We've got a rental firm asking for a bench machine that isolates DNA and RNA from twelve samples at once, on the silica columns labs already buy. They hire to clinics, vets and food labs, so it gets moved often, wiped with bleach and used by people who never read the manual. Plan on 200 a year. I want parts and labour under 6,500 euros.

Samples go up to 500 microlitres, with up to 1 bar across a wet column, and one clogged lane mustn't spoil the others. It heats samples to 99 °C for lysis and has a drying position at 70 °C, both hot within 20 minutes. Tubes are the usual 1.5 ml, 10.8 mm across. Reagent cartridges hold 10 ml each; they need round-ended openings 16 by 129 mm, with a lip over the front 10 mm for their nose to hook under. The column adapters push onto an 8 mm tip and take about 10 N each to pull off; twelve loaded stacks weigh 0.2 kg. Bench space is 550 wide and 700 deep, plus the mains plug, and it must open fully under a shelf 800 mm above the bench. Two people carry it, so 70 kg at most. Somebody will lean on the sample area: allow 300 N. It runs on 100 to 240 V and draws no more than 250 W. IEC 61010-1 applies, nothing may drive under open hands, and it has to decontaminate its own inside between users. Their technician fixes it on the customer's bench with hand tools.

We do assembly, wiring and testing ourselves. Around us are the usual subcontractors: moulders, foundries, sheet-metal and machine shops, vacuum formers, printers, platers, painters, board houses and the catalogue suppliers.

The designer's answer:

**What the brief asks of the machine**

Twelve columns at 1 bar set the pumping force, and twelve adapters at 10 N set the ejection force of 120 N; I take the same for pick-up. The sample area must take 300 N anywhere. The shelf at 800 mm governs how the front opens, and 200 a year rules out tools that need long runs.

**1. Move the liquid with twelve air pistons**

A centrifuge needs a rotor and a way to load it. A vacuum manifold pulls one way only, and the first lane to run dry spoils the vacuum for the rest. So each lane gets its own 10 mm piston, which moves 3.1 ml in 40 mm and works in both directions. A solenoid valve vents each lane singly.

Twelve separate pumps would need twelve motors and drivers, so for the cost aim one linear stepper drives a plate with all twelve pistons. Pumping takes 12 × 78.5 mm² × 0.1 MPa = 94 N, plus about 40 N of seal friction. The drive gives 2π × 0.38 N m × 0.36 / 2 mm = 430 N; I count on 420 N at peak and 300 N rated.

The pistons run in fixed fluororubber O-rings in one aluminium block. The rings seal on the polished pistons, so the 10.1 mm bores need no sealing finish. The pistons float in their plate, so small pitch errors don't load the seals.

**2. Eject with the same motor**

A separate ejector motor would add a driver and a moving cable. Instead the piston plate travels 16 mm beyond its pumping stroke. Two ears take up 1 mm of play, then push a stripper plate 15 mm, to 0.5 mm past the nozzle tips. This takes about 235 N: 120 N at the adapters, 41 N in the return springs and the rest friction.

The price is air. The overtravel leaves 17 mm of bore under each piston, and with the passages about 2.1 ml stays in each lane. To reach 1 bar the stroke must equal all the trapped air, so the consumable may hold about 1.0 ml.

**3. One row of lanes, a fixed rack and a moving frame**

Slots of 16 mm with 6 mm webs give a 22 mm pitch, 242 mm over twelve lanes. Two rows of six would add another rack depth of 257 mm to a 620 mm housing, well over the 700 limit.

A moving rack would fit the depth, but it would drag hot blocks and their leads about and shake open tubes. So the rack stands still, its sample tubes in the heated wells, and an upright frame carries the head 250 mm over it. The lanes sit 30 mm right of centre to leave room for the travel screw on the left.

**4. Travel and lift**

- **Travel:** the frame and head come to about 18 kg by estimate. At 1 m/s² that is 18 N, plus wiper drag. A 0.5 N m stepper on a Tr12 × 2 screw gives 2π × 0.25 × 0.3 / 2 mm = 236 N at peak. With the machine stood on end, the frame would turn a 12 × 10 ball screw with 0.25 N m, more than an idle stepper holds, and run to its buffers. The fine thread locks itself, so the frame stays where it is whenever the power is off. The price is speed: at 20 mm/s it takes 8 s from the sample tubes to the elution tubes. A belt is cheaper but needs its tension checked in hired units. The one-sided drive tries to skew the frame, so each rail has two carriages 70 mm apart, joined by a shoe.
- **Lift:** pressing on twelve adapters takes 120 N, and the head weighs about 90 N. A 1.2 N m stepper on a Tr12 × 2 screw gives 2π × 0.6 × 0.3 / 2 mm = 565 N at peak, 400 N rated. The fine thread locks itself, so there is no brake. Its support unit takes 1 kN.
- **Guidance:** the nozzles hang 98 mm ahead of the lift screw. At peak force that is 55 N m, or 18 N m on each of three long ball bushings good for 40. One bushing locates; the others are tightened once both rod ends are held.

Each axis homes on an optical switch. Encoders are left out for cost.

**5. Heat the tubes, not the deck**

Each aluminium block has twelve wells cut to the tube's cone and a 60 W strip heater. A block weighs about 0.52 kg, so 0.52 × 900 × 74 / 60 gives some 10 minutes to 99 °C before losses. Phenolic spacers hold the blocks off the deck, and each heater is fed through a 120 °C cut-out. A loose drip tray lies before each block and holds about 220 ml, more than twelve leaking cartridges.

**6. A hood that opens under a shelf**

A 400 mm hood hinged at the roof's front edge would stand some 960 mm high, or stick out level at the user's face. Two links a side swing it up and back instead. It passes through about 720 mm and stops 28.5 degrees above level, its lower edge about 83 mm ahead of the machine. Two damped 50 N gas springs hold it open.

**7. Ultraviolet, and an interlock**

Wiping misses the underside of the head, so a 6 W germicidal tube sits in the hood. Pile strips and foam close the hood's edges against the light. A coded magnetic switch with two contacts drops two relays in series, which cut the motors and the lamp. The controller compares contacts and relays before it starts.

**8. Wiring that survives the stroke**

The frame's cables roll in a loop of 42 mm radius, the head's in loops of 40 and 46 mm. The 5 mm cables are rated for 7.5 diameters, 37.5 mm. Supply and controller sit behind a splash wall in a fan-cooled bay. Leads that could do harm if crossed have different plugs. The inlet's earth has its own nut on the wall, and each cover its own earth lead.

**9. Carry it by four straps**

The bench leaves 33 mm a side for fixed handles, too little for a bar and the fingers behind it. So four loops of coated webbing, two a side and 280 mm apart, come out from under the base. Each turns up round the end of a 5 mm aluminium plate, which keeps its pull off the cover. At four times the weight a strap takes 62 × 9.81 = 608 N, and its plate 608 × 28 / 250 mm³ = 68 MPa, under a third of the 240 MPa or so at which 6061-T6 yields.

**How the pieces are made**

- **Plates, walls and blocks:** 6061 aluminium, milled (the base plate and level shelf laser-cut) and anodised. It needs no pattern or die at this volume and keeps the machine light. Pockets get cutter radii, and edge holes need a jig or a further clamping.
- **Liners, splash wall and small guards:** laser-cut 304, folded where needed, because bleach reaches them.
- **Covers and front frame:** laser-cut, bent mild steel, powder-coated, with cut edges broken.
- **Hood and fascia:** thermoformed ABS with 3 degrees of draft. An injection tool of that size has only 200 sets a year to pay for it.
- **Pistons and nozzles:** turned 303.
- **Bought:** motors, screws, rails, bushings, valves, heaters, lamps, supply, screen, gas springs and carrying straps.

**Order of assembly and service**

1. Build the travel drive on its screw and pin it to the left wall. Join both walls to the deck, which sets their distance, then screw them to the base.
2. Fit rails, shoes and lower frame. Tighten the travel nut last, with the frame at the rear bearing.
3. Build the head on the bench and lower it onto its rods. Fit the lift screw and top plate, tighten the bushings, then add the bridge and lift motor.
4. Add splash wall, electrics, liners, front, links, covers, carrying straps and hood.
5. Lay in trays and rack. Two thumb screws and two turning hooks hold the rack.

With the rear panel off, the travel motor leaves through a hatch. The lift motor is under the roof. A side cover comes off once its two carrying straps are undone. Their screws and three of the cover's own face down, the lowest heads about 5 mm over the bench. A safe way to raise that side must be worked out, or the screws moved.

**Check against the brief**

- **Twelve samples, 500 microlitres, clogged lane isolated:** met; each lane has its own 3.1 ml piston.
- **1 bar:** the force is there. The pressure depends on the air in the consumable, so it is to be tested. That air must be measured first; over 1.0 ml, the pumping stroke must grow.
- **99 and 70 °C within 20 minutes:** to be tested; about 10 minutes before losses.
- **Tubes, cartridges, adapters:** met; holes of 11.2 and 12 mm, slots 16 × 129 with a strip over the front 10 mm, tips 8 mm.
- **Bench space:** met with the hood shut; about 504 × 628 mm over carrying straps, button and inlet. As it opens, the hood sweeps up to about 130 mm ahead of the front. That makes about 755 mm in all, and 709 mm at rest, both past the 700. This stays open: the rental firm must say whether the air before the bench is free, or the links must change.
- **Shelf at 800 mm:** met, about 720 mm at the highest point of the swing.
- **70 kg:** 55 to 62 kg by estimate; to be weighed. Two people carry it by its four straps, which must be proved at four times its weight before release. The travel screw holds the frame whenever the power is off.
- **300 N on the rack:** met. All of it on one web gives 300 × 129 / 4 / 144 mm³ = 67 MPa; at a front corner it puts about 400 N on the nearer post, which gives about 46 MPa in the deck. Both are far below the alloy's 240 MPa.
- **Mains and 250 W:** the supply takes 100 to 240 V. Heaters, lamps, screen, fan and valves come to about 145 W; the total with motors is to be measured.
- **IEC 61010-1 and decontamination:** to be tested, light leakage above all.
- **Wiping with bleach:** not shown. Bleach attacks anodised aluminium, and it reaches the rack, deck and heat blocks. Their finish must be proved on samples, or they need a coating that stands it.
- **Users without the manual:** not shown; such people must try the loading, thumb screws and hooks.
- **Nothing drives under open hands:** to be tested. The interlock cuts the motors, but the hood gap at which it trips must be measured. The heaters stay on, so a block is hot if the rack comes out straight after a run. So each block carries the hot-surface sign at both ends of its top, where it shows as soon as the rack is lifted.
- **Hand-tool repair:** to be tested. The plunger motor is the slow one, because its screws lie under the piston plate.
- **6,500 euros:** not costed; parts and labour must be added up before release. One motor for pumping and ejecting, no encoders and no injection moulds serve it.

design.py (build123d, millimetres) builds the pieces and their assembly, and ends with product, the parts list, where each made piece names the folder of its shop programs. Its other words: bodies: what moves as one, the first standing still; joins: how the copies of a body hold; joints: a tree, each at 0 in the pose drawn; stops: copies that meet at the end of a range; loops: pins that close a linkage; couples: gears, screws, belts and cables; followers: pushed along until they touch; springs: their two ends; cables: drawn only; order: each copy with the way it comes from, and how far; show: about six seconds of the product at work; carries: the load of its use; yearly: how many are made in a year; spec: the ratings, loads, sizes and flows of such a product; drives: what moves each axis; tools: tool points with their payload; unit: two parts of one bought reducer or screw; tolerances: datums, sizes and fits that matter, by piece. Part 1 of 5:

FILE: design.py
"""Twelve-lane column nucleic acid extractor: a travelling frame with a lifting twelve-piston air head over a fixed rack."""

import math
from collections import Counter
from functools import cache

from build123d import *


# ---------------------------------------------------------------- housing
WIDTH = 480
DEPTH = 620
ROOF_Z = 564
ROOF_R = 65
KEEL_R = 25
SKIN_T = 1.2
FRONT_Y = 23  # seam between the fascia and the side covers
LEAN = 8  # the front above the fascia leans back
SILL = (24, 168)  # y and z where the leaning front begins
OPENING_W = 380
HEADER_V = 381  # top of the opening, measured up the leaning front
POST_FOOT_V = -8
FRONT_T = 2
PANEL_T = 1.5
SHEET_BREAK = 0.3  # on the cut edges that a hand meets
RETURN = 20  # flanges that take the covers' screws
ROOF_W, ROOF_SEAM, SEAM_STRIP = 297, 1.5, (9, 0.8)  # a rubber T-strip covers each seam
KEEL_X = 196  # the side covers turn in under the base
FRONT_SIDE_SCREWS_V = (30, 300)
TIE_L = 22  # standoffs that tie the front frame to the liners
COVER_HOLE = 5.5  # wide for M4, so that the seams can be set
SIDE_STUD, ROOF_STUD, REAR_STUD = (588, 150), (130, 588), (140, 140)  # earth studs
REAR_SIDE_SCREWS_Z = (80, 460)
KEEL_SCREWS = [(205, y) for y in (110, 320, 560)]
ROOF_SCREWS_X = (-120, 120)
SHOULDER_SCREW_X = 162
RETURN_SCREW = 13  # from a panel's face to the screws in its flanges

# ---------------------------------------------------------------- formed shells
SHELL_SHEET = 4
SHELL_T = 3.2  # wall after forming
DRAFT = 3
FASCIA_H, FASCIA_D = 147, 22.5
FASCIA_LOW_R, FASCIA_TOP_R, FASCIA_EDGE_R = 29, 14, 12
LIP_W, LIP_H, LIP_D, LIP_R = 454, 6.5, 13, 5
SCOOP_R, SCOOP_LOW, SCOOP_DEEP = 196, 117, FASCIA_D - LIP_D
SCOOP_FLOOR_R, SCOOP_RIM_R = 6, 10
BUTTON = (158, 100)  # x and z of the power button
BUTTON_HOLE = 30.4
FASCIA_BOSSES = [(-190, 50), (190, 50), (-120, 122), (120, 122)]  # x and z
BOSS_D, INSERT_D = 16, 5
APRON_Y, APRON_TOP = 23.5, 157
APRON_SCREWS = [(x, 37) for x in (-170, 0, 170)]

HOOD_L = 400
HOOD_SKIRT = 4  # shut, it runs on below the sill and laps over the fascia's lip
HOOD_LOW, HOOD_HIGH, HOOD_GROOVE = 22, 27, 19  # heights of the two panels and the groove over the rim
HOOD_EDGE_R, PANEL_END_R = 14, 16
HOOD_GAP = 1
STEP = [(-300, 52), (-143, 52), (-31, 212), (300, 212)]  # middle of the groove
STEP_R = 30
WINDOW = [(-108, 40), (80, 40), (80, 178), (-17, 178)]
WINDOW_R = (4, 4, 8, 24)
PANE_LAP = 8
SCREEN_V = 309  # middle of the screen and of its opening
BEZEL_RECESS, BEZEL_OPENING, BEZEL_DEEP, BEZEL_RIM_R = (192, 118), (160, 90), 12, 5
BRUSH_W, BRUSH_H, BRUSH_PRESS = 5, 4, 0.6  # black pile round the screen opening and inside the rim keeps the UV light in
SILL_BRUSH_V, SILL_BRUSH_H = -3, 3  # a short pile inside the lower edge presses the lip
CORNER_BRUSH = (219, 37)  # x and v: a long pile runs up from each end of that, and across to the rim
POST_SEAL = (10, 8, 2)  # foam shuts the slit between the lip and each post, under that pile
LIP_TOP_V = 1.2  # where the top of the lip meets the plane of the shut hood's rim
DIMPLES = [(-203, 296), (-137, 257)]
DIMPLE_L, DIMPLE_R, DIMPLE_DEEP = 50, 22, 1.5
HOOD_RAISED = (-69, 495, 28.5)  # y, z and slope of the lifted hood
HOOD_LINER_W, HOOD_LINER_L, HOOD_LINER_T = 444, 226, 2
EDGE_STRIP_L = 18
PAD = (-185, 180, 40)  # x, v and side of the pad under the upper panel
BUMPERS = [(-207, 110), (207, 110)]
REFLECTOR_W, REFLECTOR_V, REFLECTOR_DEEP, REFLECTOR_T = 242, (18, 52), 31, 1
REFLECTOR_LIP = 5.5
UV_L, UV_D, UV_V, UV_OFF = 212, 16, 35, 14  # T5 tube with G5 caps
HOLDER_T, HOLDER_FOOT, HOLDER_SCREW = 12, 3, 13.5
LED_BAR, LED_V = (275, 8, 6), 22.5
LAMP_TERMINAL = (-128, 34)

# ---------------------------------------------------------------- hood linkage
LOWER_PIN, UPPER_PIN = (58, -4), (140, 4)  # in the hood: along it, and over its rim
LOWER_PIVOT_Y, UPPER_PIVOT_Y = 106, 100
LINK_W, LINK_T = 16, 6
PIVOT_D, PIVOT_L, WASHER_T = 8, 8, 1.6  # shoulder screw 8 x 8, M6, and nylon washer M8
PIVOT_HOLE = 8.03
HINGE_X = OPENING_W / 2
HINGE_BLOCK = (88, 124, 372, 472)  # y and z limits
HINGE_SCREWS = [(116, z) for z in (380, 412, 446)]
STOP_PIN_D, STOP_PIN_ALONG, STOP_SLEEVE = 6, 22, (10, 7)
CRANK_R, CRANK_LEAD = 34, 20  # the gas spring's eye on the lower link
GAS_FOOT = (92, 200)
GAS_BODY_L, GAS_EYE_T, GAS_NECK = 128, 6, 22
BRACKET_SCREWS_V, BRACKET_DEEP = (98, 112, 126), 21

# ---------------------------------------------------------------- chassis
FOOT_H, FOOT_D = 17, 30
FEET = [(x, y) for x in (-170, 170) for y in (85, 570)]
BASE_T, BASE_FRONT = 8, 25
BASE_TOP = FOOT_H + BASE_T
BASE_REAR = DEPTH - PANEL_T
KEEL_Z = FOOT_H - SKIN_T
EDGE_SCREW_Z = FOOT_H + BASE_T / 2
STRAPS_Y, STRAP_PLATE = (170, 450), (197, 243, 60, 5)  # two carrying straps a side; x from, x to, width and thickness of their plates
STRAP_W, STRAP_T, STRAP_BEND, STRAP_LOOP = 50, 3, 4, (45, 175)  # the loop's z limits
STRAP_X = STRAP_PLATE[1] + 3 * STRAP_T
STRAP_SCREWS_Y = (-15, 15)
STRAP_SCREWS = [(KEEL_SCREWS[0][0], y + dy) for y in STRAPS_Y for dy in (-15, 15)]
LINER_SCREWS_Y = (60, 215, 370, 525)
REAR_SCREWS_X = (-170, 0, 170)
LINER_TOP, LINER_REAR = 540, 562
WALL_X = (-148, 200)
WALL_T, WALL_Y, WALL_TOP = 15, (55, 538), 167
WALL_SCREWS_Y, WALL_PLAY_HOLE = (75, 225, 375, 515), 5.8  # the left wall floats, and takes its place from the deck
RAIL_SHOULDER = 1.5  # each rail lies against it
WALL_WINDOWS = [(150, 65, 120, 50), (300, 65, 120, 50), (445, 65, 110, 50)]  # y, z, length and height
RAIL_W, RAIL_H, RAIL_L, RAIL_PITCH = 12, 8, 450, 25  # profile rail MGN12
RAIL_Y = WALL_Y[1] - RAIL_L
RAIL_HOLES_Y = [RAIL_Y + RAIL_PITCH * (k + 0.5) for k in range(RAIL_L // RAIL_PITCH)]
RAIL_SCREWS_Y = [*RAIL_HOLES_Y[::3], RAIL_HOLES_Y[-1]]
RAIL_STOP_Y, RAIL_STOP_SPACER = RAIL_Y - 5, (4.3, 7, 3)  # a screw on a spacer keeps the carriages on the rail
CARRIAGE_W, CARRIAGE_L, CARRIAGE_H, CARRIAGE_HOLES, CARRIAGE_THREAD = 27, 45.4, 13, 20, 3.5  # carriage MGN12H
SPLASH_Y, SPLASH_TOP = 540, 545
SPLASH_SCREWS_Z = (60, 290, 515)
BUSHINGS = {"deck": (178, 60), "travel": (-178, 66)}  # x and z
LOOP_X, LOOP_R, LOOP_L = -172, 42, 263  # the rolling loop to the frame: its middle, its bend, and its length between the clamps
LOOP_CABLES = {"plunger motor": (-7.5, 5), "head": (-1.5, 5), "lift motor": (4, 4), "lift home": (8.5, 3)}  # place across, diameter
LOOP_CLAMP, LOOP_CLAMP_HOLES, LOOP_CLAMP_EAR = (24, 10, 8), 32, 3
ARM_FRONT, FRAME_CLAMP_Y = 372, 115  # the fixed end of the loop, and the moving one on the top plate
ARM_W, ARM_T, ARM_LEG, ARM_SCREW_DROP = 44, 2, 20, 15
LOOP_GROMMET = (LOOP_X, 524)
GROMMET_WAYS = {"plunger motor": (-6.5, 0), "head": (-1, 5), "lift motor": (2, -5), "lift home": (7, 0)}  # x and z from its middle
HATCH, HATCH_COVER, HATCH_SCREWS = 46, (56, 76), 64  # the travel motor comes out through it
BAY_SEAL_T, BAY_SEAL_PRESS, BAY_SEAL_LAP = 8, 1.5, 8  # foam between the chamber and the fan-cooled bay
BAY_SEAL_NOTCH = (226, (438, 453))  # for the leads behind the liners
LINER_BUSHING = (150, 445)  # y and z
LINER_WINDOW = ((60, 520), (38, 104))  # below the deck
BUSHING_HOLE, BUSHING_BORE = 22, 18
SUPPLY, SUPPLY_SIZE, SUPPLY_HOLES = (-40, 150), (215, 115, 30), (150, 50)
CONTROLLER, CONTROLLER_SIZE = (0, 340), (200, 120)
CONTROLLER_HOLES = [(x, y) for x in (-95, 0, 95) for y in (-55, 55)]
SOCKETS = {"screen": (77, 52), "LED bar": (60, 52), "ballast": (46, 52), "fan": (32, 52), "head": (16, 52), "plunger motor": (-35, 52), "lift motor": (-56, 52), "lift home": (-70, 52),
           "travel motor": (77, -52), "travel home": (60, -52), "supply": (-16, -52), "drying heater": (-36, -52), "lysis heater": (-52, -52), "drying thermistor": (-70, -52), "lysis thermistor": (-83, -52),
           "hood switch": (-84, 52), "power button": (-12, -20)}
PLUG_PITCH = {"VH": 3.96, "Micro-Fit": 3, "XH": 2.5, "XA": 2.5, "PH": 2}  # JST, and Molex Micro-Fit 3.0
PLUGS = {"supply": ("VH", 2), "power button": ("VH", 3), "drying heater": ("Micro-Fit", 2), "lysis heater": ("Micro-Fit", 3), "lift motor": ("Micro-Fit", 4),
         "fan": ("XH", 2), "travel home": ("XH", 3), "lift home": ("XH", 3), "travel motor": ("XH", 4), "plunger motor": ("XH", 5), "head": ("XH", 8),
         "LED bar": ("XA", 2), "ballast": ("XA", 3), "screen": ("XA", 4),
         "drying thermistor": ("PH", 2), "lysis thermistor": ("PH", 3), "hood switch": ("PH", 4)}  # series and poles: only the two home switches, with one pin-out, share a plug
BALLAST, BALLAST_HOLES = (-100, 460), 90
EARTH_STUD = (120, 135)  # the protective earth terminal, on the splash wall
BOND_STUDS = {"Left cover": (-150, 45), "Right cover": (130, 300), "Roof": (130, 500), "Rear panel": (130, 170)}  # on the same wall, one for each cover's earth lead
STUD_L, TOOTHED_T, NUT_H = 12, 0.5, 3.2  # M4
LUG_L, LUG_T, LUG_BARREL = 15, 0.8, 4.4  # ring terminal M4
BOARD_T, STANDOFF_L = 1.6, 10
FAN, FAN_SIZE, FAN_T, FAN_HOLES = (60, 440), 80, 25, 71.5
INLET, INLET_CUT, INLET_HOLES = (150, 90), (28, 48), 40  # IEC 60320 C14
VENTS = (-60, 130)
SCREEN_BRACKET_W, SCREEN_BRACKET_V = 200, (228, 394)
SCREEN_EARS = (112, 308, 326)
SCREEN_BRACKET_SCREWS = [(x, 388) for x in (-85, -30, 30, 85)]
PANEL_SIZE, PANEL_V, PANEL_BEZEL, PANEL_CHIN, PANEL_LAMP = (191, 140), 305, 9, (14, 4), (-72, 251)
PANEL_BODY, PANEL_THREAD = (168, 116, 22), 5
PANEL_SCREWS = [(x, PANEL_V + v) for x in (-70, 70) for v in (-64, 64)]
LIT = (154, 86)
HOOD_SWITCH, HOOD_SWITCH_SIZE = (202, 237), (20, 20, 10)
MAGNET, MAGNET_HOLDER_D = (10, 3), 16
MAGNET_GAP = 2  # with the hood shut, over the middle of a switch that is assured to close within 5
HOOD_SWITCH_WAY = (14, 7)  # its plug goes through

# ---------------------------------------------------------------- deck and rack
LANE_X, LANES, LANE_PITCH = 30, 12, 22
LANES_X = [(k - (LANES - 1) / 2) * LANE_PITCH for k in range(LANES)]
NOZZLE_Y = 282  # the head stands over the holes for the sample tubes
ELUTION_Y, DRYING_Y = 122, 190
DECK_Y, DECK_Z, DECK_T = (50, 322), 97, 8
DECK_TOP = DECK_Z + DECK_T
DECK_SCREWS_Y = (80, 185, 290)
TRAY, TRAY_R, TRAY_EDGE_R, TRAY_SEAT = (290, 65, 14), 8, 4, 2  # a drip tray lies loose before each heat block
TRAY_SHEET, TRAY_T = 2, 1.4  # as sheet and after forming
HEAT_BLOCK, HEAT_BLOCK_Z = (280, 25, 30), 120
TUBE_HOLE, SAMPLE_HOLE = 11.2, 12  # for 1.5 ml tubes of 10.8; a sample tube is centred by its well
WELL_D, WELL_DEEP, WELL_TAPER, WELL_TIP_R = 11, 23, 10, 2.5  # the cone of a 1.5 ml microcentrifuge tube
HEAT_SCREWS_X, HEATER_SCREWS_X, HEATER_SIZE = (-132, 132), (-66, 66), (190, 20, 4)
HEAT_SPACER_D = 12
HEAT_SIGN, HEAT_SIGN_X = (11, 20, 0.3), 133.5  # between the last well and the end of the block
CUTOUT_X, THERMISTOR_X, HEATER_WAY_X = 110, -110, 100  # under the blocks, out of the drips
CUTOUT_H, THERMISTOR_H = 11, 8
RACK_W, RACK_Y, RACK_TOP, RACK_T = 274, (55, 312), 167, 12
RACK_Z = RACK_TOP - RACK_T
SLOT_W, SLOT_Y, SEAT_D = 16, (140, 269), 16
RACK_POSTS, RACK_POST_D, RACK_PIN_D = [(-83, 66), (83, 66)], 18, 10
RACK_PIN_LAND, RACK_PIN_TIP, RACK_PIN_MOUTH, RACK_SPIGOT_L = 4.5, 6.6, 13, 4  # the rack finds its pins from 3 aside
HOOK_X, HOOK_Y = 144, 307  # two hooks turn on these pivots, from over the rack's rear corners to straight back
HOOK_L, HOOK_W, HOOK_T, HOOK_GAP, HOOK_TURN = 22, 10, 2.5, 0.3, 90
HOOK_PIN_D, HOOK_PIN_L, HOOK_THREAD = 5, 4, 6  # shoulder screw 5 x 4, M4
WAVE_WASHER, WAVE_GAP = (5.3, 10, 0.5), 0.7  # DIN 137 M5, 1 high when free, keeps a hook where it is set
REST_X, REST_D, REST_SCREWS_X = (-16, 9), 20, (-10, 3)  # from the hook's pivot
REST_CHEEK, REST_LEAD_IN = RACK_W / 2 + 0.5 - HOOK_X, 2
RACK_LIFT = 60  # straight up, until its tubes are out of the wells and over the fascia
STRIP_W, STRIP_Y, STRIP_T, STRIP_TAB = 262, (96, 150), 2, (152, 126, 146)
STRIP_WINDOW = (13, 16)
STRIP_SCREWS = [(x, 106) for x in (-110, 0, 110)]

# ---------------------------------------------------------------- travel drive
TRAVEL = (-165, 85)
SCREW_X, SCREW_Z = -178, 146
SCREW_BLOCK_X = (-200 - SCREW_X, WALL_X[0] - WALL_T / 2 - SCREW_X)  # the blocks reach from here to the left wall
BLOCK_T = 15
FRONT_BLOCK_Y, FRONT_BLOCK_Z, FRONT_BLOCK_SCREWS = 104, (-42, 17), (-34, -16)
REAR_BLOCK_Y, REAR_BLOCK_Z, REAR_BLOCK_SCREWS = 432, (-50, 22), (-22, 14)
MOTOR_PLATE_Y, MOTOR_PLATE_T, MOTOR_PLATE_Z, MOTOR_PLATE_SCREWS = 482, 8, (-34, 22), (-9, 9)  # the left rear carriage passes over it
FRONT_BLOCK_DOWELS, REAR_BLOCK_DOWELS, MOTOR_PLATE_DOWELS = (3, -25), (6, -36), (0, -27)  # they set the screw in line with the rail and the motor
MOTOR_SEAT, NUT_FLOAT = 0.03, 0.8  # play round the motor's pilot, and round the nut, which is tightened last
NUT_BRACKET_Y, NUT_BRACKET_SCREWS_X = 306, (-6, 14)
TRAVEL_NUT, NUT_PCD = (24, 40, 10, 40), 32  # body, flange, its thickness, length
GREASE_HOLE = 3  # at the top of its flange
TRAVEL_BUFFER, TRAVEL_FLAG = (-10, -27), (0, -42)
BEARING_D, BEARING_W, JOURNAL_D, BEARING_LIP = 19, 6, 8, 14  # bearing 698
CAP_D, CAP_T, CAP_PCD = 35, 3, 27
CAP_GAP = 0.2  # the fixed bearings stand proud of their seat, so that the cap clamps them
FIXED_SEAT = 2 * BEARING_W - CAP_GAP
SHELF_Y, SHELF_T, SHELF_SCREWS_X, LEVEL_Y, LEVEL_D = 62, 3, (-16, 16), 85, 39
NEMA17, NEMA17_HOLES, NEMA17_PILOT, NEMA17_L, NEMA17_THREAD = 42.3, 31, 22, 48, 4.5
NEMA23, NEMA23_HOLES, NEMA23_PILOT, NEMA23_L = 56.4, 47.14, 38.1, 56
SENSOR_HOLES, SENSOR_H, FLAG_D = 19, 14, 3
FLAG_SET = 1.5  # set in so far, a flag breaks the beam 1.5 before the end of its axis and stays 5.5 off the floor of the slot
BUFFER_D, BUFFER_L, LONG_BUFFER_L, STOP_PILLAR_L = 10, 20, 25, 40

# ---------------------------------------------------------------- travelling frame; y from the front of its lower plate
GANTRY_Y, GANTRY_D, PLATE_T = 300, 150, 15
CARRIAGES_Y = (57, 127)
SHOE_T, SHOE_WING, SHOE_X, SHOE_SCREWS_Y = 8, 22, (-30, 14), (72, 105, 138)
SHOE_WING_SCREWS = [(9, 57), (-2, 76)]  # two more through the left wing; x from the rail
SHOE_SHOULDER, SHOE_DOWELS_Y = 2, (52, 122)  # against the carriages; the left shoe is pinned to the frame
SHOE_Z = WALL_TOP + CARRIAGE_H
LOWER_Z, LOWER_W = SHOE_Z + SHOE_T, 422
THROAT_X, LOWER_THROAT, TOP_THROAT, THROAT_R = (-123, 184), 55, 50, 8
UPRIGHT_X, UPRIGHT_T, UPRIGHT_FRONT, UPRIGHT_H = 197.5, 14, 5, 208
UPRIGHT_SCREWS_Y = (20, 77, 135)
UPRIGHT_WINDOWS = [((35, 105), z) for z in ((24, 78), (130, 184))]
TOP_Z = LOWER_Z + PLATE_T + UPRIGHT_H
RELIEFS, RELIEF_DEEP = [(-189, -153, 23), (166, 189, 62)], 8  # under the top plate: x from, x to, y to
RODS, ROD_D, ROD_SEAT = [(-156, 45), (-86, 80), (146, 80), (164, 122)], 12, 5
ROD_L = UPRIGHT_H + ROD_SEAT + PLATE_T - 1
LIFT_SCREW = (LANE_X, 80)
SUPPORT_PILOT, SUPPORT_FLANGE, SUPPORT_PCD, SUPPORT_SINK = (28, 14), (35, 9), 35, 4  # support unit FK08
KEY_WAY_D = 8  # over the bushings' screws
POST_X, POST_T, POST_H, BRIDGE_D, BRIDGE_T, POST_SCREWS = 138, 10, 64, 60, 10, 22
BRIDGE_Z = TOP_Z + PLATE_T + POST_H
LIFT_SENSOR = (-136, 17)
LIFT_BUFFER = (12, 118)
SENSOR_CABLE_WAY, SENSOR_WAY_D = (-136, 36), 14  # the plug goes through
LIFT = (-98, 13)
HEAD_LOOP_X, HEAD_LOOP_R, HEAD_LOOP_L = -35, 43, 290  # the hanging loop to the head: its middle, its bend, and its length between the clamps
HEAD_CABLES = {"head": 3, "plunger motor": -3}  # outside and inside that bend
HEAD_NOTCH_W, HEAD_NOTCH_Y = 132, 130  # the loop hangs free in a notch of the top plate and of the lift plate
HEAD_CLAMP, HEAD_CLAMP_HOLES, HEAD_CLAMP_RIB = (34, 10, 8), 24, (2, 0.25)  # one half; a rib bites into each jacket

# ---------------------------------------------------------------- head; x and y from the middle of the nozzle row
LIFT_Z, LIFT_T, LIFT_X, LIFT_REAR = 367, 10, (-207, 157), 163
LIFT_NOTCH = (120, 152, 59)
BUSH_D, BUSH_L, BUSH_PILOT, BUSH_FLANGE, BUSH_HOLES = 26, 84, 12, (46, 30, 6), 36  # triple-length ball bushing, good for a tilting moment of 40 N m
SHORT_BUSH_D, SHORT_BUSH_L, SHORT_BUSH_FLANGE, SHORT_BUSH_HOLES = 21, 30, (42, 27, 6), 32  # ball bushing LMH12UU
MASTER_SEAT, FLOATING_SEAT = 0.02, 0.3  # play: one bushing of an axis locates it, the others are tightened on their rods
LIFT_NUT = (22, 44, 5, 30)
BLOCK_W, BLOCK_Y, BLOCK_Z, BLOCK_H = 270, (-20, 16), 294, 85
BLOCK_TOP = BLOCK_Z + BLOCK_H
PISTON_D, BORE_D, BORE_DEEP = 10, 10.1, 64
PISTON_SEAL, GLAND_D, GLAND_DEEP = (9.8, 1.9), 13.2, 2.5  # O-ring P10 of JIS B 2401, and its gland
AIR_WAY, VALVE_Z, VALVE_SINK, VALVE_D, VALVE_L = 2.5, 310, 7, 12, 19
VALVE_SEAT = (7.6, 0.8)  # for an O-ring 5 x 1
BLOCK_SCREWS_X, BLOCK_DOWELS_X = (-110, -44, 44, 110), (-88, 88)
SEAL_CAP_T, SEAL_CAP_D, SEAL_CAP_SCREWS_X = 5, 24, (-131, -66, 0, 66, 131)
CARRIER_T, CARRIER_H = 10, 106
CARRIER_Y = BLOCK_Y[0] - CARRIER_T
CARRIER_SCREWS = [(s * x, z) for x, z in ((17, 374), (93, 367), (127, 367), (110, 301)) for s in (-1, 1)]
NOZZLE_L, NOZZLE_D, NOZZLE_TIP_D, NOZZLE_BORE, NOZZLE_STUD = 42.5, 10, 8, 1.2, 8
NOZZLE_TIP_L, NOZZLE_GROOVE, NOZZLE_FLATS = 9, (5.5, 1.5, 6.4), 8  # groove: from the tip, width, diameter
NOZZLE_WAY, NOZZLE_LEAD_IN = (3.4, 40), (1, 2)
NOZZLE_SEAT, NOZZLE_RUN_OUT = (8.6, 0.8), (6.2, 2.5)  # for an O-ring 6 x 1, and for the plain end of the stud
NOZZLE_FLATS_Z = (-12, -4)
PISTON_Z, PISTON_PLATE_T, PISTON_PLATE_W, PISTON_PLATE_Y = 401, 8, 268, (-14, 56)
PISTON_L, PISTON_NECK, CLIP_GROOVE = 69, 5, (4, 0.8)
PLUNGER_Y, PLUNGER_RODS_X, PLUNGER_ROD_L = 38, (-60, 60), 168
ROD_CLAMP, ROD_CLAMP_BOSS, ROD_CLAMP_HOLES = (47, 20, 7), (25, 13), 36  # shaft support SHF12
PLUNGER_NUT, PLUNGER_NUT_PCD, PLUNGER_SCREW_L = (10.2, 22, 3.5, 15), 16, 90
PLUNGER_FLAG, PLUNGER_SENSOR_Z = (-95, 26), 350
STOP_WASHER = (5.3, 15, 1.2)  # ISO 7093
PLUNGER = (-16, 40)  # below 0 it works the ejector
EAR_Z, EAR_T, EAR_X, EAR_Y = 358, 9, (118, 138, 147), (-51, 56)
EAR_GAP = 3  # before the carrier and behind the cylinder block
DROP_X, DROP_Y, DROP_SIZE, DROP_SCREWS, DROP_DOWELS = 129, 37, (10, 36), 6.5, 14  # pinned to the piston plate and to the ear
DROP_PIN_HOLE = 4.07  # for two round pins; the ear can swivel 0.3 degrees
GUIDE_BAR_T, GUIDE_BAR_W, GUIDE_BAR_REAR, GUIDE_BAR_SCREWS_X = 10, 277, -12, (-66, 0, 66)
EJECTOR_X, EJECTOR_Y, EJECTOR_ROD_D, KNOB = 126, -42, 8, (18, 10)
EJECTOR_BUSH, EJECTOR_STROKE = (12, 45), 15  # the stroke ends 0.5 past the nozzle tips
STRIPPER_Z, STRIPPER_T, STRIPPER_REAR = 272, 10, 14
STRIPPER_RIB_H, STRIPPER_RIB_FRONT = 6, -9  # pushes the adapters off the nozzles
KNOB_Z = EAR_Z - 1 - KNOB[1]
SPRING_D, SPRING_WIRE, SPRING_COILS, SPRING_FREE = 15.4, 1.2, 10, 70
COVER_W, COVER_Y, COVER_Z, COVER_T, COVER_CORNER_R = 280, -64, (284, 343), 1, 3
COVER_FLANGE, COVER_UPPER_SCREWS, COVER_LOWER_SCREWS_X = (220, 360), [(-55, 353), (55, 353)], (-107, 107)
VALVE_BOARD, VALVE_BOARD_SIZE, VALVE_BOARD_HOLES, VALVE_BOARD_GAP = (-170, 125), 70, 62, 8
HEAD_BUS = ["+24V", "GND", "DATA", "CLOCK", "GND", "STROBE", "OFF", "PLUNGER_FLAG"]  # cores of the head's cable
VALVE_SOCKETS = [(-20 + 8 * (k // 2) + 4 * (k % 2) - 2, -22 + 9 * (k % 2)) for k in range(LANES)]
HEAD_SOCKETS = {"head": (-29, 14), "plunger home": (-29, -4)}

# ---------------------------------------------------------------- metric threads
PITCH = {3: 0.5, 4: 0.7, 5: 0.8, 6: 1}
TAP_DRILL = {3: 2.5, 4: 3.3, 5: 4.2, 6: 5}
CLEARANCE = {3: 3.4, 4: 4.5, 5: 5.5, 6: 6.6}
COUNTERBORE = {3: (6, 3), 4: (8, 4.5), 5: (9.5, 5.5)}
COUNTERSINK = {3: 6.72, 4: 8.96, 5: 11.2}
CLINCH_HOLE, STANDOFF_HOLE, STUD_HOLE = {3: 4.2, 4: 5.4}, {3: 4.2, 4: 7.1}, 4  # for self-clinching nuts, standoffs and M4 studs
PRESS, SLIP = 0.02, 0.02  # of a dowel or spigot in its reamed hole
DOWEL_D, DOWEL_L = 4, 16  # of a close-fitting pair, one is round and one a diamond pin
LEAD_IN = 0.5
DRILL_POINT, REAMER_SHORT = 0.182, 0.6  # a 140 degree point, in diameters; a reamer ends this far above it

UP, DOWN, RIGHT, LEFT, BACK, FORE = (0, 0, 1), (0, 0, -1), (1, 0, 0), (-1, 0, 0), (0, 1, 0), (0, -1, 0)
SIDES = (-1, 1)
SINK = (Align.CENTER, Align.CENTER, Align.MAX)
STAND = (Align.CENTER, Align.CENTER, Align.MIN)

# ---------------------------------------------------------------- places that follow from the sizes
FRONT = Pos(0, *SILL) * Rot(90 - LEAN, 0, 0)  # x across, y up the leaning front, z out of it
HOOD_SHUT = FRONT * Pos(0, 0, HOOD_GAP)
HOOD_OPEN = Pos(0, *HOOD_RAISED[:2]) * Rot(HOOD_RAISED[2], 0, 0)
GANTRY = Pos(0, GANTRY_Y, 0)
HEAD = Pos(LANE_X, NOZZLE_Y, 0)
SKIN_X, SKIN_Z = WIDTH / 2 - SKIN_T, ROOF_Z - SKIN_T  # inside of the covers
LINER_X = SKIN_X - TIE_L - PANEL_T
BASE_W = 2 * LINER_X
LINK_X = HINGE_X - WASHER_T - 0.1 - LINK_T / 2
BRACKET_X = LINK_X - WASHER_T - 0.1 - LINK_T
HOOD_LINER_Z = HOOD_GROOVE - SHELL_T - HOOD_LINER_T
FLAG_HOLE, STOP_PIN_HOLE, DOWEL_TIGHT, DOWEL_FREE = FLAG_D - PRESS, STOP_PIN_D - PRESS, DOWEL_D - PRESS, DOWEL_D + SLIP
ARM_Z = TOP_Z + PLATE_T + 2 * LOOP_R
WELL_CENTRE = WELL_DEEP - WELL_TIP_R  # depth of the middle of its round bottom
WELL_APEX = WELL_CENTRE + WELL_TIP_R / math.sin(math.radians(WELL_TAPER))
HOOK_Z = RACK_TOP + HOOK_GAP
HOOK_SINK = HOOK_PIN_L - HOOK_T - WAVE_GAP  # of the screw's shoulder in the rest
MAGNET_Z = HOOD_SWITCH_SIZE[2] + MAGNET_GAP - HOOD_GAP  # its face, over the hood's rim


def spot(place, *point):
    """A point of a placed frame, in the product's coordinates."""
    return (place * Pos(*point)).position


def polar(r, degrees):
    return r * math.cos(math.radians(degrees)), r * math.sin(math.radians(degrees))


def circle_of(pcd, count, start=0, x=0, y=0):
    return [(x + dx, y + dy) for dx, dy in (polar(pcd / 2, start + 360 * k / count) for k in range(count))]


def corners(w, h, x=0, y=0):
    return [(x + i * w / 2, y + j * h / 2) for i in SIDES for j in SIDES]


def on_z(points, z):
    return [(x, y, z) for x, y in points]


def on_y(points, y):
    return [(x, y, z) for x, z in points]


def on_x(points, x):
    return [(x, y, z) for y, z in points]


def in_head(point):
    """A place on the travelling frame, measured from the nozzle row."""
    return point[0] - LANE_X, point[1] + GANTRY_Y - NOZZLE_Y


def front_y(z, behind=0):
    """Where the leaning front, or a plane behind it, lies at a height."""
    return SILL[0] + (z - SILL[1]) * math.tan(math.radians(LEAN)) + behind / math.cos(math.radians(LEAN))


def slope(a, b):
    return math.degrees(math.atan2(b.Z - a.Z, b.Y - a.Y))


def frame_pivot(pin, y):
    """The pivot at depth y that lies as far from the hood's pin when shut as when open."""
    shut, lifted = spot(HOOD_SHUT, 0, *pin), spot(HOOD_OPEN, 0, *pin)
    middle, way = (shut + lifted) / 2, lifted - shut
    return Vector(0, y, middle.Z - (y - middle.Y) * way.Y / way.Z)


LOWER_PIVOT, UPPER_PIVOT = frame_pivot(LOWER_PIN, LOWER_PIVOT_Y), frame_pivot(UPPER_PIN, UPPER_PIVOT_Y)
LOWER_END, UPPER_END = spot(HOOD_OPEN, 0, *LOWER_PIN), spot(HOOD_OPEN, 0, *UPPER_PIN)
LOWER_L, UPPER_L = (LOWER_END - LOWER_PIVOT).length, (UPPER_END - UPPER_PIVOT).length
LOWER_SLOPE, UPPER_SLOPE = slope(LOWER_PIVOT, LOWER_END), slope(UPPER_PIVOT, UPPER_END)
HOOD_SWING = (slope(LOWER_PIVOT, spot(HOOD_SHUT, 0, *LOWER_PIN)) - LOWER_SLOPE) % 360
CRANK = LOWER_PIVOT + Vector(0, *polar(CRANK_R, LOWER_SLOPE + CRANK_LEAD))
GAS_PIVOT = Vector(0, *GAS_FOOT)
GAS_L, GAS_X = (CRANK - GAS_PIVOT).length, LINK_X + LINK_T / 2 + WASHER_T + 0.1 + GAS_EYE_T / 2
GAS_POST_X = GAS_X + GAS_EYE_T / 2 + WASHER_T + 0.1
STOP_PIN = UPPER_PIVOT + Vector(0, *polar(STOP_PIN_ALONG, UPPER_SLOPE)) + Vector(0, *polar((LINK_W + STOP_SLEEVE[0]) / 2, UPPER_SLOPE - 90))
TOP_SCREWS_Y = (front_y(ROOF_Z) + RETURN_SCREW, DEPTH - RETURN_SCREW)
TOP_SCREWS_X = (*ROOF_SCREWS_X, -SHOULDER_SCREW_X, SHOULDER_SCREW_X)
TIES = [tuple(spot(FRONT, 0, v, -RETURN_SCREW))[1:] for v in FRONT_SIDE_SCREWS_V]
REAR_SIDE_SCREWS = [(DEPTH - RETURN_SCREW, z) for z in REAR_SIDE_SCREWS_Z]
SIDE_SCREWS = TIES + REAR_SIDE_SCREWS
SPLASH_SCREWS = [(SPLASH_Y + RETURN_SCREW, z) for z in SPLASH_SCREWS_Z]
UPRIGHT_SCREWS = [(s * UPRIGHT_X, y) for s in SIDES for y in UPRIGHT_SCREWS_Y]
SHOE_SCREWS = [(x - SHOE_WING, y) for x in WALL_X for y in SHOE_SCREWS_Y] + [(WALL_X[0] + x, y) for x, y in SHOE_WING_SCREWS]
SHOE_DOWELS = [(WALL_X[0] - SHOE_WING, y) for y in SHOE_DOWELS_Y]
NUT_BRACKET_SCREWS = [(SCREW_X + x, NUT_BRACKET_Y + BLOCK_T / 2 - GANTRY_Y) for x in NUT_BRACKET_SCREWS_X]
POST_HOLES = [(s * POST_X, LIFT_SCREW[1] + t * POST_SCREWS) for s in SIDES for t in SIDES]
DRIVE_SEATS_Y = (FRONT_BLOCK_Y + BLOCK_T / 2, REAR_BLOCK_Y + BLOCK_T / 2, MOTOR_PLATE_Y + MOTOR_PLATE_T / 2)
DRIVE_SCREWS = [(y, SCREW_Z + z) for y, pair in zip(DRIVE_SEATS_Y, (FRONT_BLOCK_SCREWS, REAR_BLOCK_SCREWS, MOTOR_PLATE_SCREWS)) for z in pair]
DRIVE_DOWELS = [(y, SCREW_Z + z) for y, pair in zip(DRIVE_SEATS_Y, (FRONT_BLOCK_DOWELS, REAR_BLOCK_DOWELS, MOTOR_PLATE_DOWELS)) for z in pair]
HEAT_SCREWS = [(x, y) for y in (DRYING_Y, NOZZLE_Y) for x in HEAT_SCREWS_X]
DECK_WAYS = [(x, y) for y in (DRYING_Y, NOZZLE_Y) for x in (THERMISTOR_X, HEATER_WAY_X)]
TRAYS_Y = [y - (NOZZLE_Y - DRYING_Y) / 2 for y in (DRYING_Y, NOZZLE_Y)]
REST_HOLES = [(s * (HOOK_X + x), HOOK_Y) for s in SIDES for x in REST_SCREWS_X]
SHORT_BUSH, *LIFT_BUSHES = [in_head(rod) for rod in RODS]
SHORT_BUSH_SCREWS = circle_of(SHORT_BUSH_HOLES, 2, 90, *SHORT_BUSH)
LIFT_BUSH_SCREWS = [p for bush in LIFT_BUSHES for p in circle_of(BUSH_HOLES, 2, 0, *bush)]
PLUNGER_RODS = [(x, PLUNGER_Y) for x in PLUNGER_RODS_X]
PLUNGER_BUSH_SCREWS = [p for rod in PLUNGER_RODS for p in circle_of(BUSH_HOLES, 2, 0, *rod)]
ROD_CLAMP_SCREWS = [p for rod in PLUNGER_RODS for p in circle_of(ROD_CLAMP_HOLES, 2, 0, *rod)]
SUPPORT_SCREWS = circle_of(SUPPORT_PCD, 4, 45, *LIFT_SCREW)
FRAME_CLAMP_SCREWS = circle_of(LOOP_CLAMP_HOLES, 2, 0, LOOP_X, FRAME_CLAMP_Y)
ARM_CLAMP_SCREWS = circle_of(LOOP_CLAMP_HOLES, 2, 0, LOOP_X, ARM_FRONT + LOOP_CLAMP[1] / 2)
FIXED_CLAMP, MOVING_CLAMP = (HEAD_LOOP_X - HEAD_LOOP_R, TOP_Z + PLATE_T / 2), (HEAD_LOOP_X + HEAD_LOOP_R, LIFT_Z + LIFT_T / 2)  # x and z of the hanging loop's ends
ARM_SCREWS = circle_of(ARM_W / 2, 2, 0, LOOP_X, ARM_Z - ARM_SCREW_DROP)
HATCH_NUTS = circle_of(HATCH_SCREWS, 2, 90, SCREW_X, SCREW_Z)
BRACKET_SCREWS = [(s * BRACKET_X, v) for s in SIDES for v in BRACKET_SCREWS_V]
DROP_HOLES = [(s * DROP_X, DROP_Y + t * DROP_SCREWS) for s in SIDES for t in SIDES]
DROP_PINS = [(s * DROP_X, DROP_Y + t * DROP_DOWELS) for s in SIDES for t in SIDES]
EJECTORS = [(s * EJECTOR_X, EJECTOR_Y) for s in SIDES]
NOZZLES = [(x, 0) for x in LANES_X]
VALVE_BOARD_SCREWS = corners(VALVE_BOARD_HOLES, VALVE_BOARD_HOLES, *VALVE_BOARD)


# ================================================================ features
def facing(way, point):
    return Plane(origin=point, z_dir=way).location


def block(x, y, z, mode=Mode.ADD):
    """A box between three pairs of limits."""
    with Locations((min(x), min(y), min(z))):
        Box(abs(x[1] - x[0]), abs(y[1] - y[0]), abs(z[1] - z[0]), align=Align.MIN, mode=mode)


def both(size):
    return -size / 2, size / 2


def stud(way, points, d, length):
    with Locations(*[facing(way, p) for p in points]):
        Cylinder(d / 2, length, align=STAND)


def holes(way, points, d, depth):
    """Holes into a face that looks along way."""
    with Locations(*[facing(way, p) for p in points]):
        Cylinder(d / 2, depth, align=SINK, mode=Mode.SUBTRACT)


def sunk(way, points, d, mouth):
    """A 90 degree cone from the mouth's diameter down to d."""
    with Locations(*[facing(way, p) for p in points]):
        Cone(d / 2, mouth / 2, (mouth - d) / 2, align=SINK, mode=Mode.SUBTRACT)


def seats(way, points, d, depth):
    """Fitting bores with a lead-in."""
    holes(way, points, d, depth)
    sunk(way, points, d, d + 2 * LEAD_IN)


def drilled(way, points, d, depth, next_d):
    """A hole whose drill point runs into a finer one."""
    holes(way, points, d, depth)
    with Locations(*[facing(way, p) * Pos(0, 0, -depth) for p in points]):
        Cone(next_d / 2, d / 2, DRILL_POINT * (d - next_d), align=SINK, mode=Mode.SUBTRACT)


def tapped(way, points, m, depth):
    """Blind threads, drilled three pitches deeper."""
    holes(way, points, m, depth)
    holes(way, points, TAP_DRILL[m], depth + 3 * PITCH[m])


def reamed(way, points, d, depth):
    """Blind fitting holes, drilled a little deeper."""
    holes(way, points, d, depth)
    holes(way, points, round(d - 0.2, 1), depth + REAMER_SHORT)


def counterbored(way, points, m, through):
    holes(way, points, CLEARANCE[m], through)
    holes(way, points, *COUNTERBORE[m])


def countersunk(way, points, m, through):
    holes(way, points, CLEARANCE[m], through)
    sunk(way, points, CLEARANCE[m], COUNTERSINK[m])


def outline(points, radii=0, plane=Plane.XY):
    """A flat polygon with its corners rounded."""
    radii = radii if isinstance(radii, (list, tuple)) else [radii] * len(points)
    with BuildSketch(plane) as sketch:
        area = sum(a[0] * b[1] - b[0] * a[1] for a, b in zip(points, [*points[1:], points[0]]))
        Polygon(*(points if area > 0 else points[::-1]), align=None)
        for point, r in zip(points, radii):
            if r:
                fillet(sketch.vertices().sort_by_distance((*point, 0))[0], r)
    return sketch.sketch


def oblong(x, y, r=0, plane=Plane.XY):
    return outline([(x[0], y[0]), (x[1], y[0]), (x[1], y[1]), (x[0], y[1])], r, plane)


def mirrored(half):
    """The whole outline from its right half, which runs upward."""
    return [*half, *[(-x, y) for x, y in half[::-1]]]


def turned(profile, mode=Mode.ADD):
    """A body of revolution about z from (radius, z) corners."""
    revolve(outline(profile, plane=Plane.XZ), Axis.Z, mode=mode)


def hexagon(across, z, height, mode=Mode.ADD):
    with BuildSketch(Plane.XY.offset(z)) as sketch:
        RegularPolygon(across / 2, 6, major_radius=False)
    extrude(sketch.sketch, height, mode=mode)


def flange(a, b, out, up, t, r, leg, angle=90):
    """A bend and its straight leg on the edge a to b, which lies on the face that becomes the inside of the bend."""
    a, b, out, up = Vector(a), Vector(b), Vector(out), Vector(up)
    at = lambda radius, turn: a + up * r + out * polar(radius, turn)[1] - up * polar(radius, turn)[0]
    on = out * polar(leg, angle)[0] + up * polar(leg, angle)[1]
    inner, outer = ([at(radius, turn) for turn in (0, angle / 2, angle)] for radius in (r, r + t))
    rim = [inner[2], inner[2] + on, outer[2] + on, outer[2]]
    edges = [Edge.make_three_point_arc(*inner), *map(Edge.make_line, rim, rim[1:]), Edge.make_three_point_arc(*outer), Edge.make_line(outer[0], inner[0])]
    extrude(Face(Wire(edges)), (b - a).length, dir=(b - a).normalized())


def break_edges(sheet, t, size):
    """Chamfers the outline and the cut-outs of a sheet piece on both faces; round holes stay square, as clinch fasteners need."""
    if size:
        broad = [face for face in sheet.faces() if 2 * face.area / sum(edge.length for edge in face.edges()) > 1.2 * t]
        edges = Counter(edge for face in broad for edge in face.edges())
        chamfer([edge for edge, faces in edges.items() if faces == 1 and not edge.is_closed], size)


def cushion(sketch, height, edge_r):
    """A drafted island of a formed shell, with its top edge rounded."""
    with BuildPart() as island:
        extrude(sketch, height, taper=DRAFT)
        fillet(island.edges().group_by(Axis.Z)[-1], edge_r)
    return island.part


def moved_out(points, by):
    """The corners of an open or closed run of lines, each line moved to its right."""
    ways = [(Vector(*b) - Vector(*a)).normalized() for a, b in zip(points, points[1:])]
    normals = [Vector(w.Y, -w.X) for w in ways]
    mitres = [normals[0], *[(p + q) / (1 + p.dot(q)) for p, q in zip(normals, normals[1:])], normals[-1]]
    return [(x + m.X * by, y + m.Y * by) for (x, y), m in zip(points, mitres)]


# ================================================================ hood
@cache
def hood_form(wall=0):
    """The hood as a solid that runs on past its lower edge; with a wall, the room inside it."""
    x, top, low = WIDTH / 2 - wall, HOOD_L - wall, -30
    edge_r, end_r, corner_r = HOOD_EDGE_R - wall, PANEL_END_R - wall, ROOF_R - wall

    def step(by):
        line = moved_out(STEP, by)
        return [(-x, line[0][1]), line[1], line[2], (x, line[3][1])]

    with BuildPart() as form:
        add(cushion(oblong((-x, x), (low, top), (0, 0, corner_r, corner_r)), HOOD_GROOVE - wall, edge_r))
        add(cushion(outline([*step(-2 - wall), (x, top), (-x, top)], (end_r, STEP_R - wall, STEP_R + wall, end_r, corner_r, corner_r)), HOOD_HIGH - wall, edge_r))
        add(cushion(outline([(x, low), *step(wall - 2)[::-1], (-x, low)], (0, end_r, STEP_R - wall, STEP_R + wall, end_r, 0)), HOOD_LOW - wall, edge_r))
        run = (BEZEL_RECESS[0] - BEZEL_OPENING[0]) / 2 / BEZEL_DEEP
        rims = []
        for below in (-1, BEZEL_DEEP + 1 + wall):
            grow = wall * math.hypot(1, run) - below * run
            w, h = BEZEL_RECESS[0] / 2 + grow, BEZEL_RECESS[1] / 2 + grow
            rims.append(oblong((-w, w), (SCREEN_V - h, SCREEN_V + h), 5 + wall / 2, Plane.XY.offset(HOOD_HIGH - below)))
        loft(rims, ruled=True, mode=Mode.SUBTRACT)
        fillet(form.faces().filter_by(Plane.XY).sort_by(Axis.Z)[-1].inner_wires().edges(), BEZEL_RIM_R - wall)
        for dx, dv in DIMPLES:
            r = DIMPLE_R + wall
            with BuildSketch(Plane.XY.offset(HOOD_HIGH + DIMPLE_R - DIMPLE_DEEP)) as half:
                with Locations((dx, dv)):
                    SlotCenterToCenter(DIMPLE_L, 2 * r, rotation=90)
                    Rectangle(2 * r, 4 * r + DIMPLE_L, align=(Align.MIN, Align.CENTER), mode=Mode.INTERSECT)
            revolve(half.sketch, Axis((dx, dv, HOOD_HIGH + DIMPLE_R - DIMPLE_DEEP), BACK), mode=Mode.SUBTRACT)
    return form.part


def window_outline(grow=0, z=0):
    ring = moved_out([WINDOW[-1], *WINDOW, WINDOW[0]], grow)[1:-1]
    return outline(ring, [r + grow for r in WINDOW_R], Plane.XY.offset(z))


def bezel_opening(grow=0, z=0):
    return oblong(both(BEZEL_OPENING[0] + 2 * grow), [SCREEN_V + v for v in both(BEZEL_OPENING[1] + 2 * grow)], 4 + grow, Plane.XY.offset(z))


def make_hood():
    with BuildPart() as hood:
        add(hood_form())
        add(hood_form(SHELL_T), mode=Mode.SUBTRACT)
        split(bisect_by=Plane.XZ.offset(HOOD_SKIRT), keep=Keep.BOTTOM)
        extrude(window_outline(), HOOD_HIGH + 1, mode=Mode.SUBTRACT)
        extrude(bezel_opening(), HOOD_HIGH + 1, mode=Mode.SUBTRACT)
    return hood.part


def make_window():
    with BuildPart() as pane:
        extrude(window_outline(PANE_LAP), HOOD_LOW - HOOD_GROOVE)
        holes(DOWN, on_z(holder_screws(), 0), 7, HOOD_LOW - HOOD_GROOVE)
    return pane.part


def make_edge_strip():
    with BuildPart() as strip:
        extrude(oblong(both(HOOD_LINER_W), (-HOOD_SKIRT, EDGE_STRIP_L), 1), HOOD_LOW - HOOD_GROOVE)
    return strip.part


def make_hood_pad():
    with BuildPart() as pad:
        extrude(oblong(both(PAD[2]), both(PAD[2]), 4), HOOD_HIGH - HOOD_GROOVE)
    return pad.part

def make_magnet_holder():
    """Bonded under the upper panel; the magnet lies flush in its end, on z = 0."""
    length = HOOD_HIGH - SHELL_T - MAGNET_Z
    with BuildPart() as holder:
        Cylinder(MAGNET_HOLDER_D / 2, length, align=STAND)
        chamfer(holder.edges().filter_by(GeomType.CIRCLE), LEAD_IN)
        holes(DOWN, [(0, 0, 0)], MAGNET[0] + 0.2, MAGNET[1])
    return holder.part


def make_hood_liner(edge_break=SHEET_BREAK):
    """Carries the brackets and the lamps."""
    t = HOOD_LINER_T
    with BuildPart() as liner:
        extrude(oblong(both(HOOD_LINER_W), (-HOOD_SKIRT, HOOD_LINER_L), (2, 2, 10, 10)), t)
        sight = [(WINDOW[0][0], REFLECTOR_V[1]), (WINDOW[1][0] + 4, REFLECTOR_V[1]), (WINDOW[2][0] + 4, WINDOW[2][1] + 20), (WINDOW[3][0] - 4, WINDOW[3][1] + 20)]
        extrude(outline(sight, 6), t, mode=Mode.SUBTRACT)
        holes(UP, on_z([*BRACKET_SCREWS, *holder_screws(), LAMP_TERMINAL], t), CLINCH_HOLE[3], t)
        holes(UP, on_z(BUMPERS, t), CLINCH_HOLE[4], t)
        break_edges(liner, t, edge_break)
    return liner.part


def holder_screws():
    return [(s * (UV_L + HOLDER_T) / 2, UV_V + HOLDER_SCREW) for s in SIDES]


def make_reflector():
    t, r, (near, far) = REFLECTOR_T, 2, REFLECTOR_V
    left, right = both(REFLECTOR_W)
    with BuildPart() as reflector:
        block((left, right), (near + t + r, far), (-t, 0))
        flange((left, near + t + r, -t), (right, near + t + r, -t), FORE, DOWN, t, r, REFLECTOR_DEEP - 2 * (t + r))
        flange((left, near + t, t + r - REFLECTOR_DEEP), (right, near + t, t + r - REFLECTOR_DEEP), DOWN, BACK, t, r, REFLECTOR_LIP)
        holes(UP, on_z(holder_screws(), 0), CLEARANCE[3], t)
    return reflector.part


def make_hood_bracket():
    """x runs along the hood, y stands off its liner."""
    (v1, h1), (v2, h2) = ((v, HOOD_LINER_Z - z) for v, z in (LOWER_PIN, UPPER_PIN))
    with BuildPart() as bracket:
        extrude(outline([(v1 - 10, 0), (v2 + 10, 0), (v2 + 10, BRACKET_DEEP), (v1 + 30, BRACKET_DEEP), (v1 + 8, h1 + 10), (v1 - 10, h1 + 10)], (0, 0, 8, 20, 10, 9)), LINK_T)
        seats(UP, [(v1, h1, LINK_T), (v2, h2, LINK_T)], PIVOT_HOLE, LINK_T)
        holes(FORE, [(v, 0, LINK_T / 2) for v in BRACKET_SCREWS_V], CLEARANCE[3], BRACKET_DEEP)
    return bracket.part


def make_lower_link():
    crank, r = polar(CRANK_R, CRANK_LEAD), LINK_W / 2
    with BuildPart() as bar:
        extrude(link_outline(LOWER_L), LINK_T / 2, both=True)
        for foot in ((0, 0), (2 * crank[0], 0)):
            with BuildSketch() as cheek:
                SlotCenterPoint(((foot[0] + crank[0]) / 2, crank[1] / 2), crank, 2 * r)
            extrude(cheek.sketch, LINK_T / 2, both=True)
        holes(UP, [(0, 0, LINK_T / 2)], PIVOT_HOLE, LINK_T)
        holes(UP, on_z([(LOWER_L, 0), crank], LINK_T / 2), 6, LINK_T)
    return bar.part


def make_upper_link():
    with BuildPart() as bar:
        extrude(link_outline(UPPER_L), LINK_T / 2, both=True)
        holes(UP, [(0, 0, LINK_T / 2)], PIVOT_HOLE, LINK_T)
        holes(UP, [(UPPER_L, 0, LINK_T / 2)], 6, LINK_T)
    return bar.part


def link_outline(length):
    with BuildSketch() as sketch:
        with Locations((length / 2, 0)):
            SlotCenterToCenter(length, LINK_W)
    return sketch.sketch


def make_hinge_block():
    """Built round the lower pivot; its holes go through, so that it serves on both sides."""
    t, (y0, y1, z0, z1) = LINER_X - HINGE_X, HINGE_BLOCK
    local = lambda y, z: (y - LOWER_PIVOT.Y, z - LOWER_PIVOT.Z)
    with BuildPart() as hinge:
        extrude(oblong(*zip(local(y0, z0), local(y1, z1)), 6), t / 2, both=True)
        for m, points in ((6, [local(p.Y, p.Z) for p in (LOWER_PIVOT, UPPER_PIVOT)]), (4, [local(*p) for p in HINGE_SCREWS])):
            holes(UP, on_z(points, t / 2), TAP_DRILL[m], t)
            for way, z in ((UP, t / 2), (DOWN, -t / 2)):
                holes(way, on_z(points, z), m, 9)
        holes(UP, [(*local(STOP_PIN.Y, STOP_PIN.Z), t / 2)], STOP_PIN_HOLE, t)
    return hinge.part


def make_gas_spring_post():
    length = LINER_X - GAS_POST_X
    with BuildPart() as post:
        Cylinder(9, length, align=STAND)
        chamfer(post.edges().filter_by(GeomType.CIRCLE), LEAD_IN)
        holes(UP, [(0, 0, length)], 6, length)
    return post.part


# ================================================================ fascia and covers
def fascia_form(wall=0):
    """The fascia as a solid, its lower edge on y = 0; with a wall, the room inside it."""
    x, lip = WIDTH / 2 - wall, LIP_W / 2 - wall
    with BuildPart() as form:
        add(cushion(oblong((-x, x), (wall, FASCIA_H - wall), [r - wall for r in (FASCIA_LOW_R, FASCIA_LOW_R, FASCIA_TOP_R, FASCIA_TOP_R)]), FASCIA_D - wall, FASCIA_EDGE_R - wall))
        add(cushion(oblong((-lip, lip), (FASCIA_H - 30, FASCIA_H + LIP_H - wall), LIP_R + 1.5 - wall), LIP_D - wall, LIP_R - wall))
        floor, rim = FASCIA_D - SCOOP_DEEP - wall, SCOOP_R - SCOOP_DEEP + wall * math.tan(math.radians(22.5))
        rise, beyond = SCOOP_DEEP + 0.05, rim + 2 * SCOOP_DEEP
        section = [(0, floor), (rim, floor), (rim + rise, floor + rise), (beyond, floor + rise), (beyond, floor + 2 * rise), (0, floor + 2 * rise)]
        dish = outline(section, (0, SCOOP_FLOOR_R + wall, SCOOP_RIM_R - wall, 0, 0, 0), Plane.XZ.offset(-SCOOP_LOW - SCOOP_R))
        revolve(dish, Axis((0, SCOOP_LOW + SCOOP_R, 0), UP), mode=Mode.SUBTRACT)
    return form.part


def make_fascia():
    with BuildPart() as fascia:
        add(fascia_form())
        add(fascia_form(SHELL_T), mode=Mode.SUBTRACT)
        holes(UP, [(BUTTON[0], BUTTON[1] - KEEL_Z, FASCIA_D)], BUTTON_HOLE, SHELL_T)
    return fascia.part


def make_fascia_boss():
    length = APRON_Y - SHELL_T
    with BuildPart() as boss:
        Cylinder(BOSS_D / 2, length, align=STAND)
        chamfer(boss.edges().filter_by(GeomType.CIRCLE), LEAD_IN)
        holes(UP, [(0, 0, length)], INSERT_D, 12)
    return boss.part


def make_apron():
    t, h = PANEL_T, APRON_TOP - BASE_TOP
    left, right = both(BASE_W - 2)
    with BuildPart() as apron:
        block((left, right), (0, t), (2 * t, h))
        flange((left, t, 2 * t), (right, t, 2 * t), DOWN, BACK, t, t, RETURN)
        holes(FORE, [(x, 0, z - BASE_TOP) for x, z in FASCIA_BOSSES], CLEARANCE[5], t)
        holes(FORE, [(BUTTON[0], 0, BUTTON[1] - BASE_TOP)], 46, t)
        holes(UP, [(x, y - APRON_Y, t) for x, y in APRON_SCREWS], CLEARANCE[4], t)
    return apron.part


def make_front_frame(edge_break=SHEET_BREAK):
    """The two posts and the header, face on z = 0."""
    # A small notch ends each flange and frees its bend
    t, lean = FRONT_T, math.radians(LEAN)
    x, flat_x = SKIN_X - 0.2, SKIN_X - 2 * t
    top = (SKIN_Z - SILL[1]) / math.cos(lean)
    flat_top = top - 2 * t * math.tan(math.radians(45 - LEAN / 2))
    knee_x, knee_v = WIDTH / 2 - ROOF_R, top - ROOF_R + SKIN_T
    half = [(HINGE_X, HEADER_V), (HINGE_X, POST_FOOT_V), (flat_x, POST_FOOT_V), (flat_x, knee_v - 3), (flat_x - 1.5, knee_v - 3), (flat_x - 1.5, knee_v - 1), (x, knee_v - 1), (x, top - 0.3),
            (knee_x - 1, top - 0.3), (knee_x - 1, flat_top - 1.5), (knee_x - 3, flat_top - 1.5), (knee_x - 3, flat_top)]
    radii = [6, 0, 0, 0, 0, 0, 0, ROOF_R - SKIN_T, 0, 0, 0, 0]
    with BuildPart() as frame:
        extrude(outline(mirrored(half), radii + radii[::-1]), -t)
        for s in SIDES:
            flange((s * flat_x, POST_FOOT_V, -t), (s * flat_x, knee_v - 3, -t), (s, 0, 0), DOWN, t, t, RETURN - 2 * t)
            holes((s, 0, 0), [(s * SKIN_X, v, -RETURN_SCREW) for v in FRONT_SIDE_SCREWS_V], STANDOFF_HOLE[4], t)
        flange((3 - knee_x, flat_top, -t), (knee_x - 3, flat_top, -t), BACK, DOWN, t, t, RETURN - t, 90 - LEAN)
        on_top = [spot(FRONT.inverse(), x, TOP_SCREWS_Y[0], SKIN_Z) for x in TOP_SCREWS_X]
        holes((0, math.cos(lean), math.sin(lean)), on_top, CLINCH_HOLE[4], t)
        holes(UP, on_z(SCREEN_BRACKET_SCREWS + hood_switch_screws(), 0), CLEARANCE[3], t)
        with BuildSketch(), Locations((HOOD_SWITCH[0], HOOD_SWITCH[1] - 5)):
            RectangleRounded(*HOOD_SWITCH_WAY, 1)
        extrude(amount=-t, mode=Mode.SUBTRACT)
        break_edges(frame, t, edge_break)
    return frame.part


def hood_switch_screws():
    return [(HOOD_SWITCH[0] + s * 5, HOOD_SWITCH[1] + 4) for s in SIDES]


def make_screen_bracket():
    t, x, (low, top), (ear_x, ear_low, ear_top) = FRONT_T, SCREEN_BRACKET_W / 2, SCREEN_BRACKET_V, SCREEN_EARS
    with BuildPart() as bracket:
        half = [(x, low), (x, ear_low), (ear_x, ear_low), (ear_x, ear_top), (x, ear_top + 8), (x, top)]
        extrude(outline(mirrored(half), [3, 2, 4, 4, 2, 3, 3, 2, 4, 4, 2, 3]), -t)
        extrude(oblong(both(PANEL_BODY[0] + 1), [PANEL_V + v for v in both(PANEL_BODY[1] + 1)], 2), -t, mode=Mode.SUBTRACT)
        holes(UP, on_z(PANEL_SCREWS, 0), CLEARANCE[3], t)
        holes(UP, on_z(SCREEN_BRACKET_SCREWS, 0), CLINCH_HOLE[3], t)
    return bracket.part
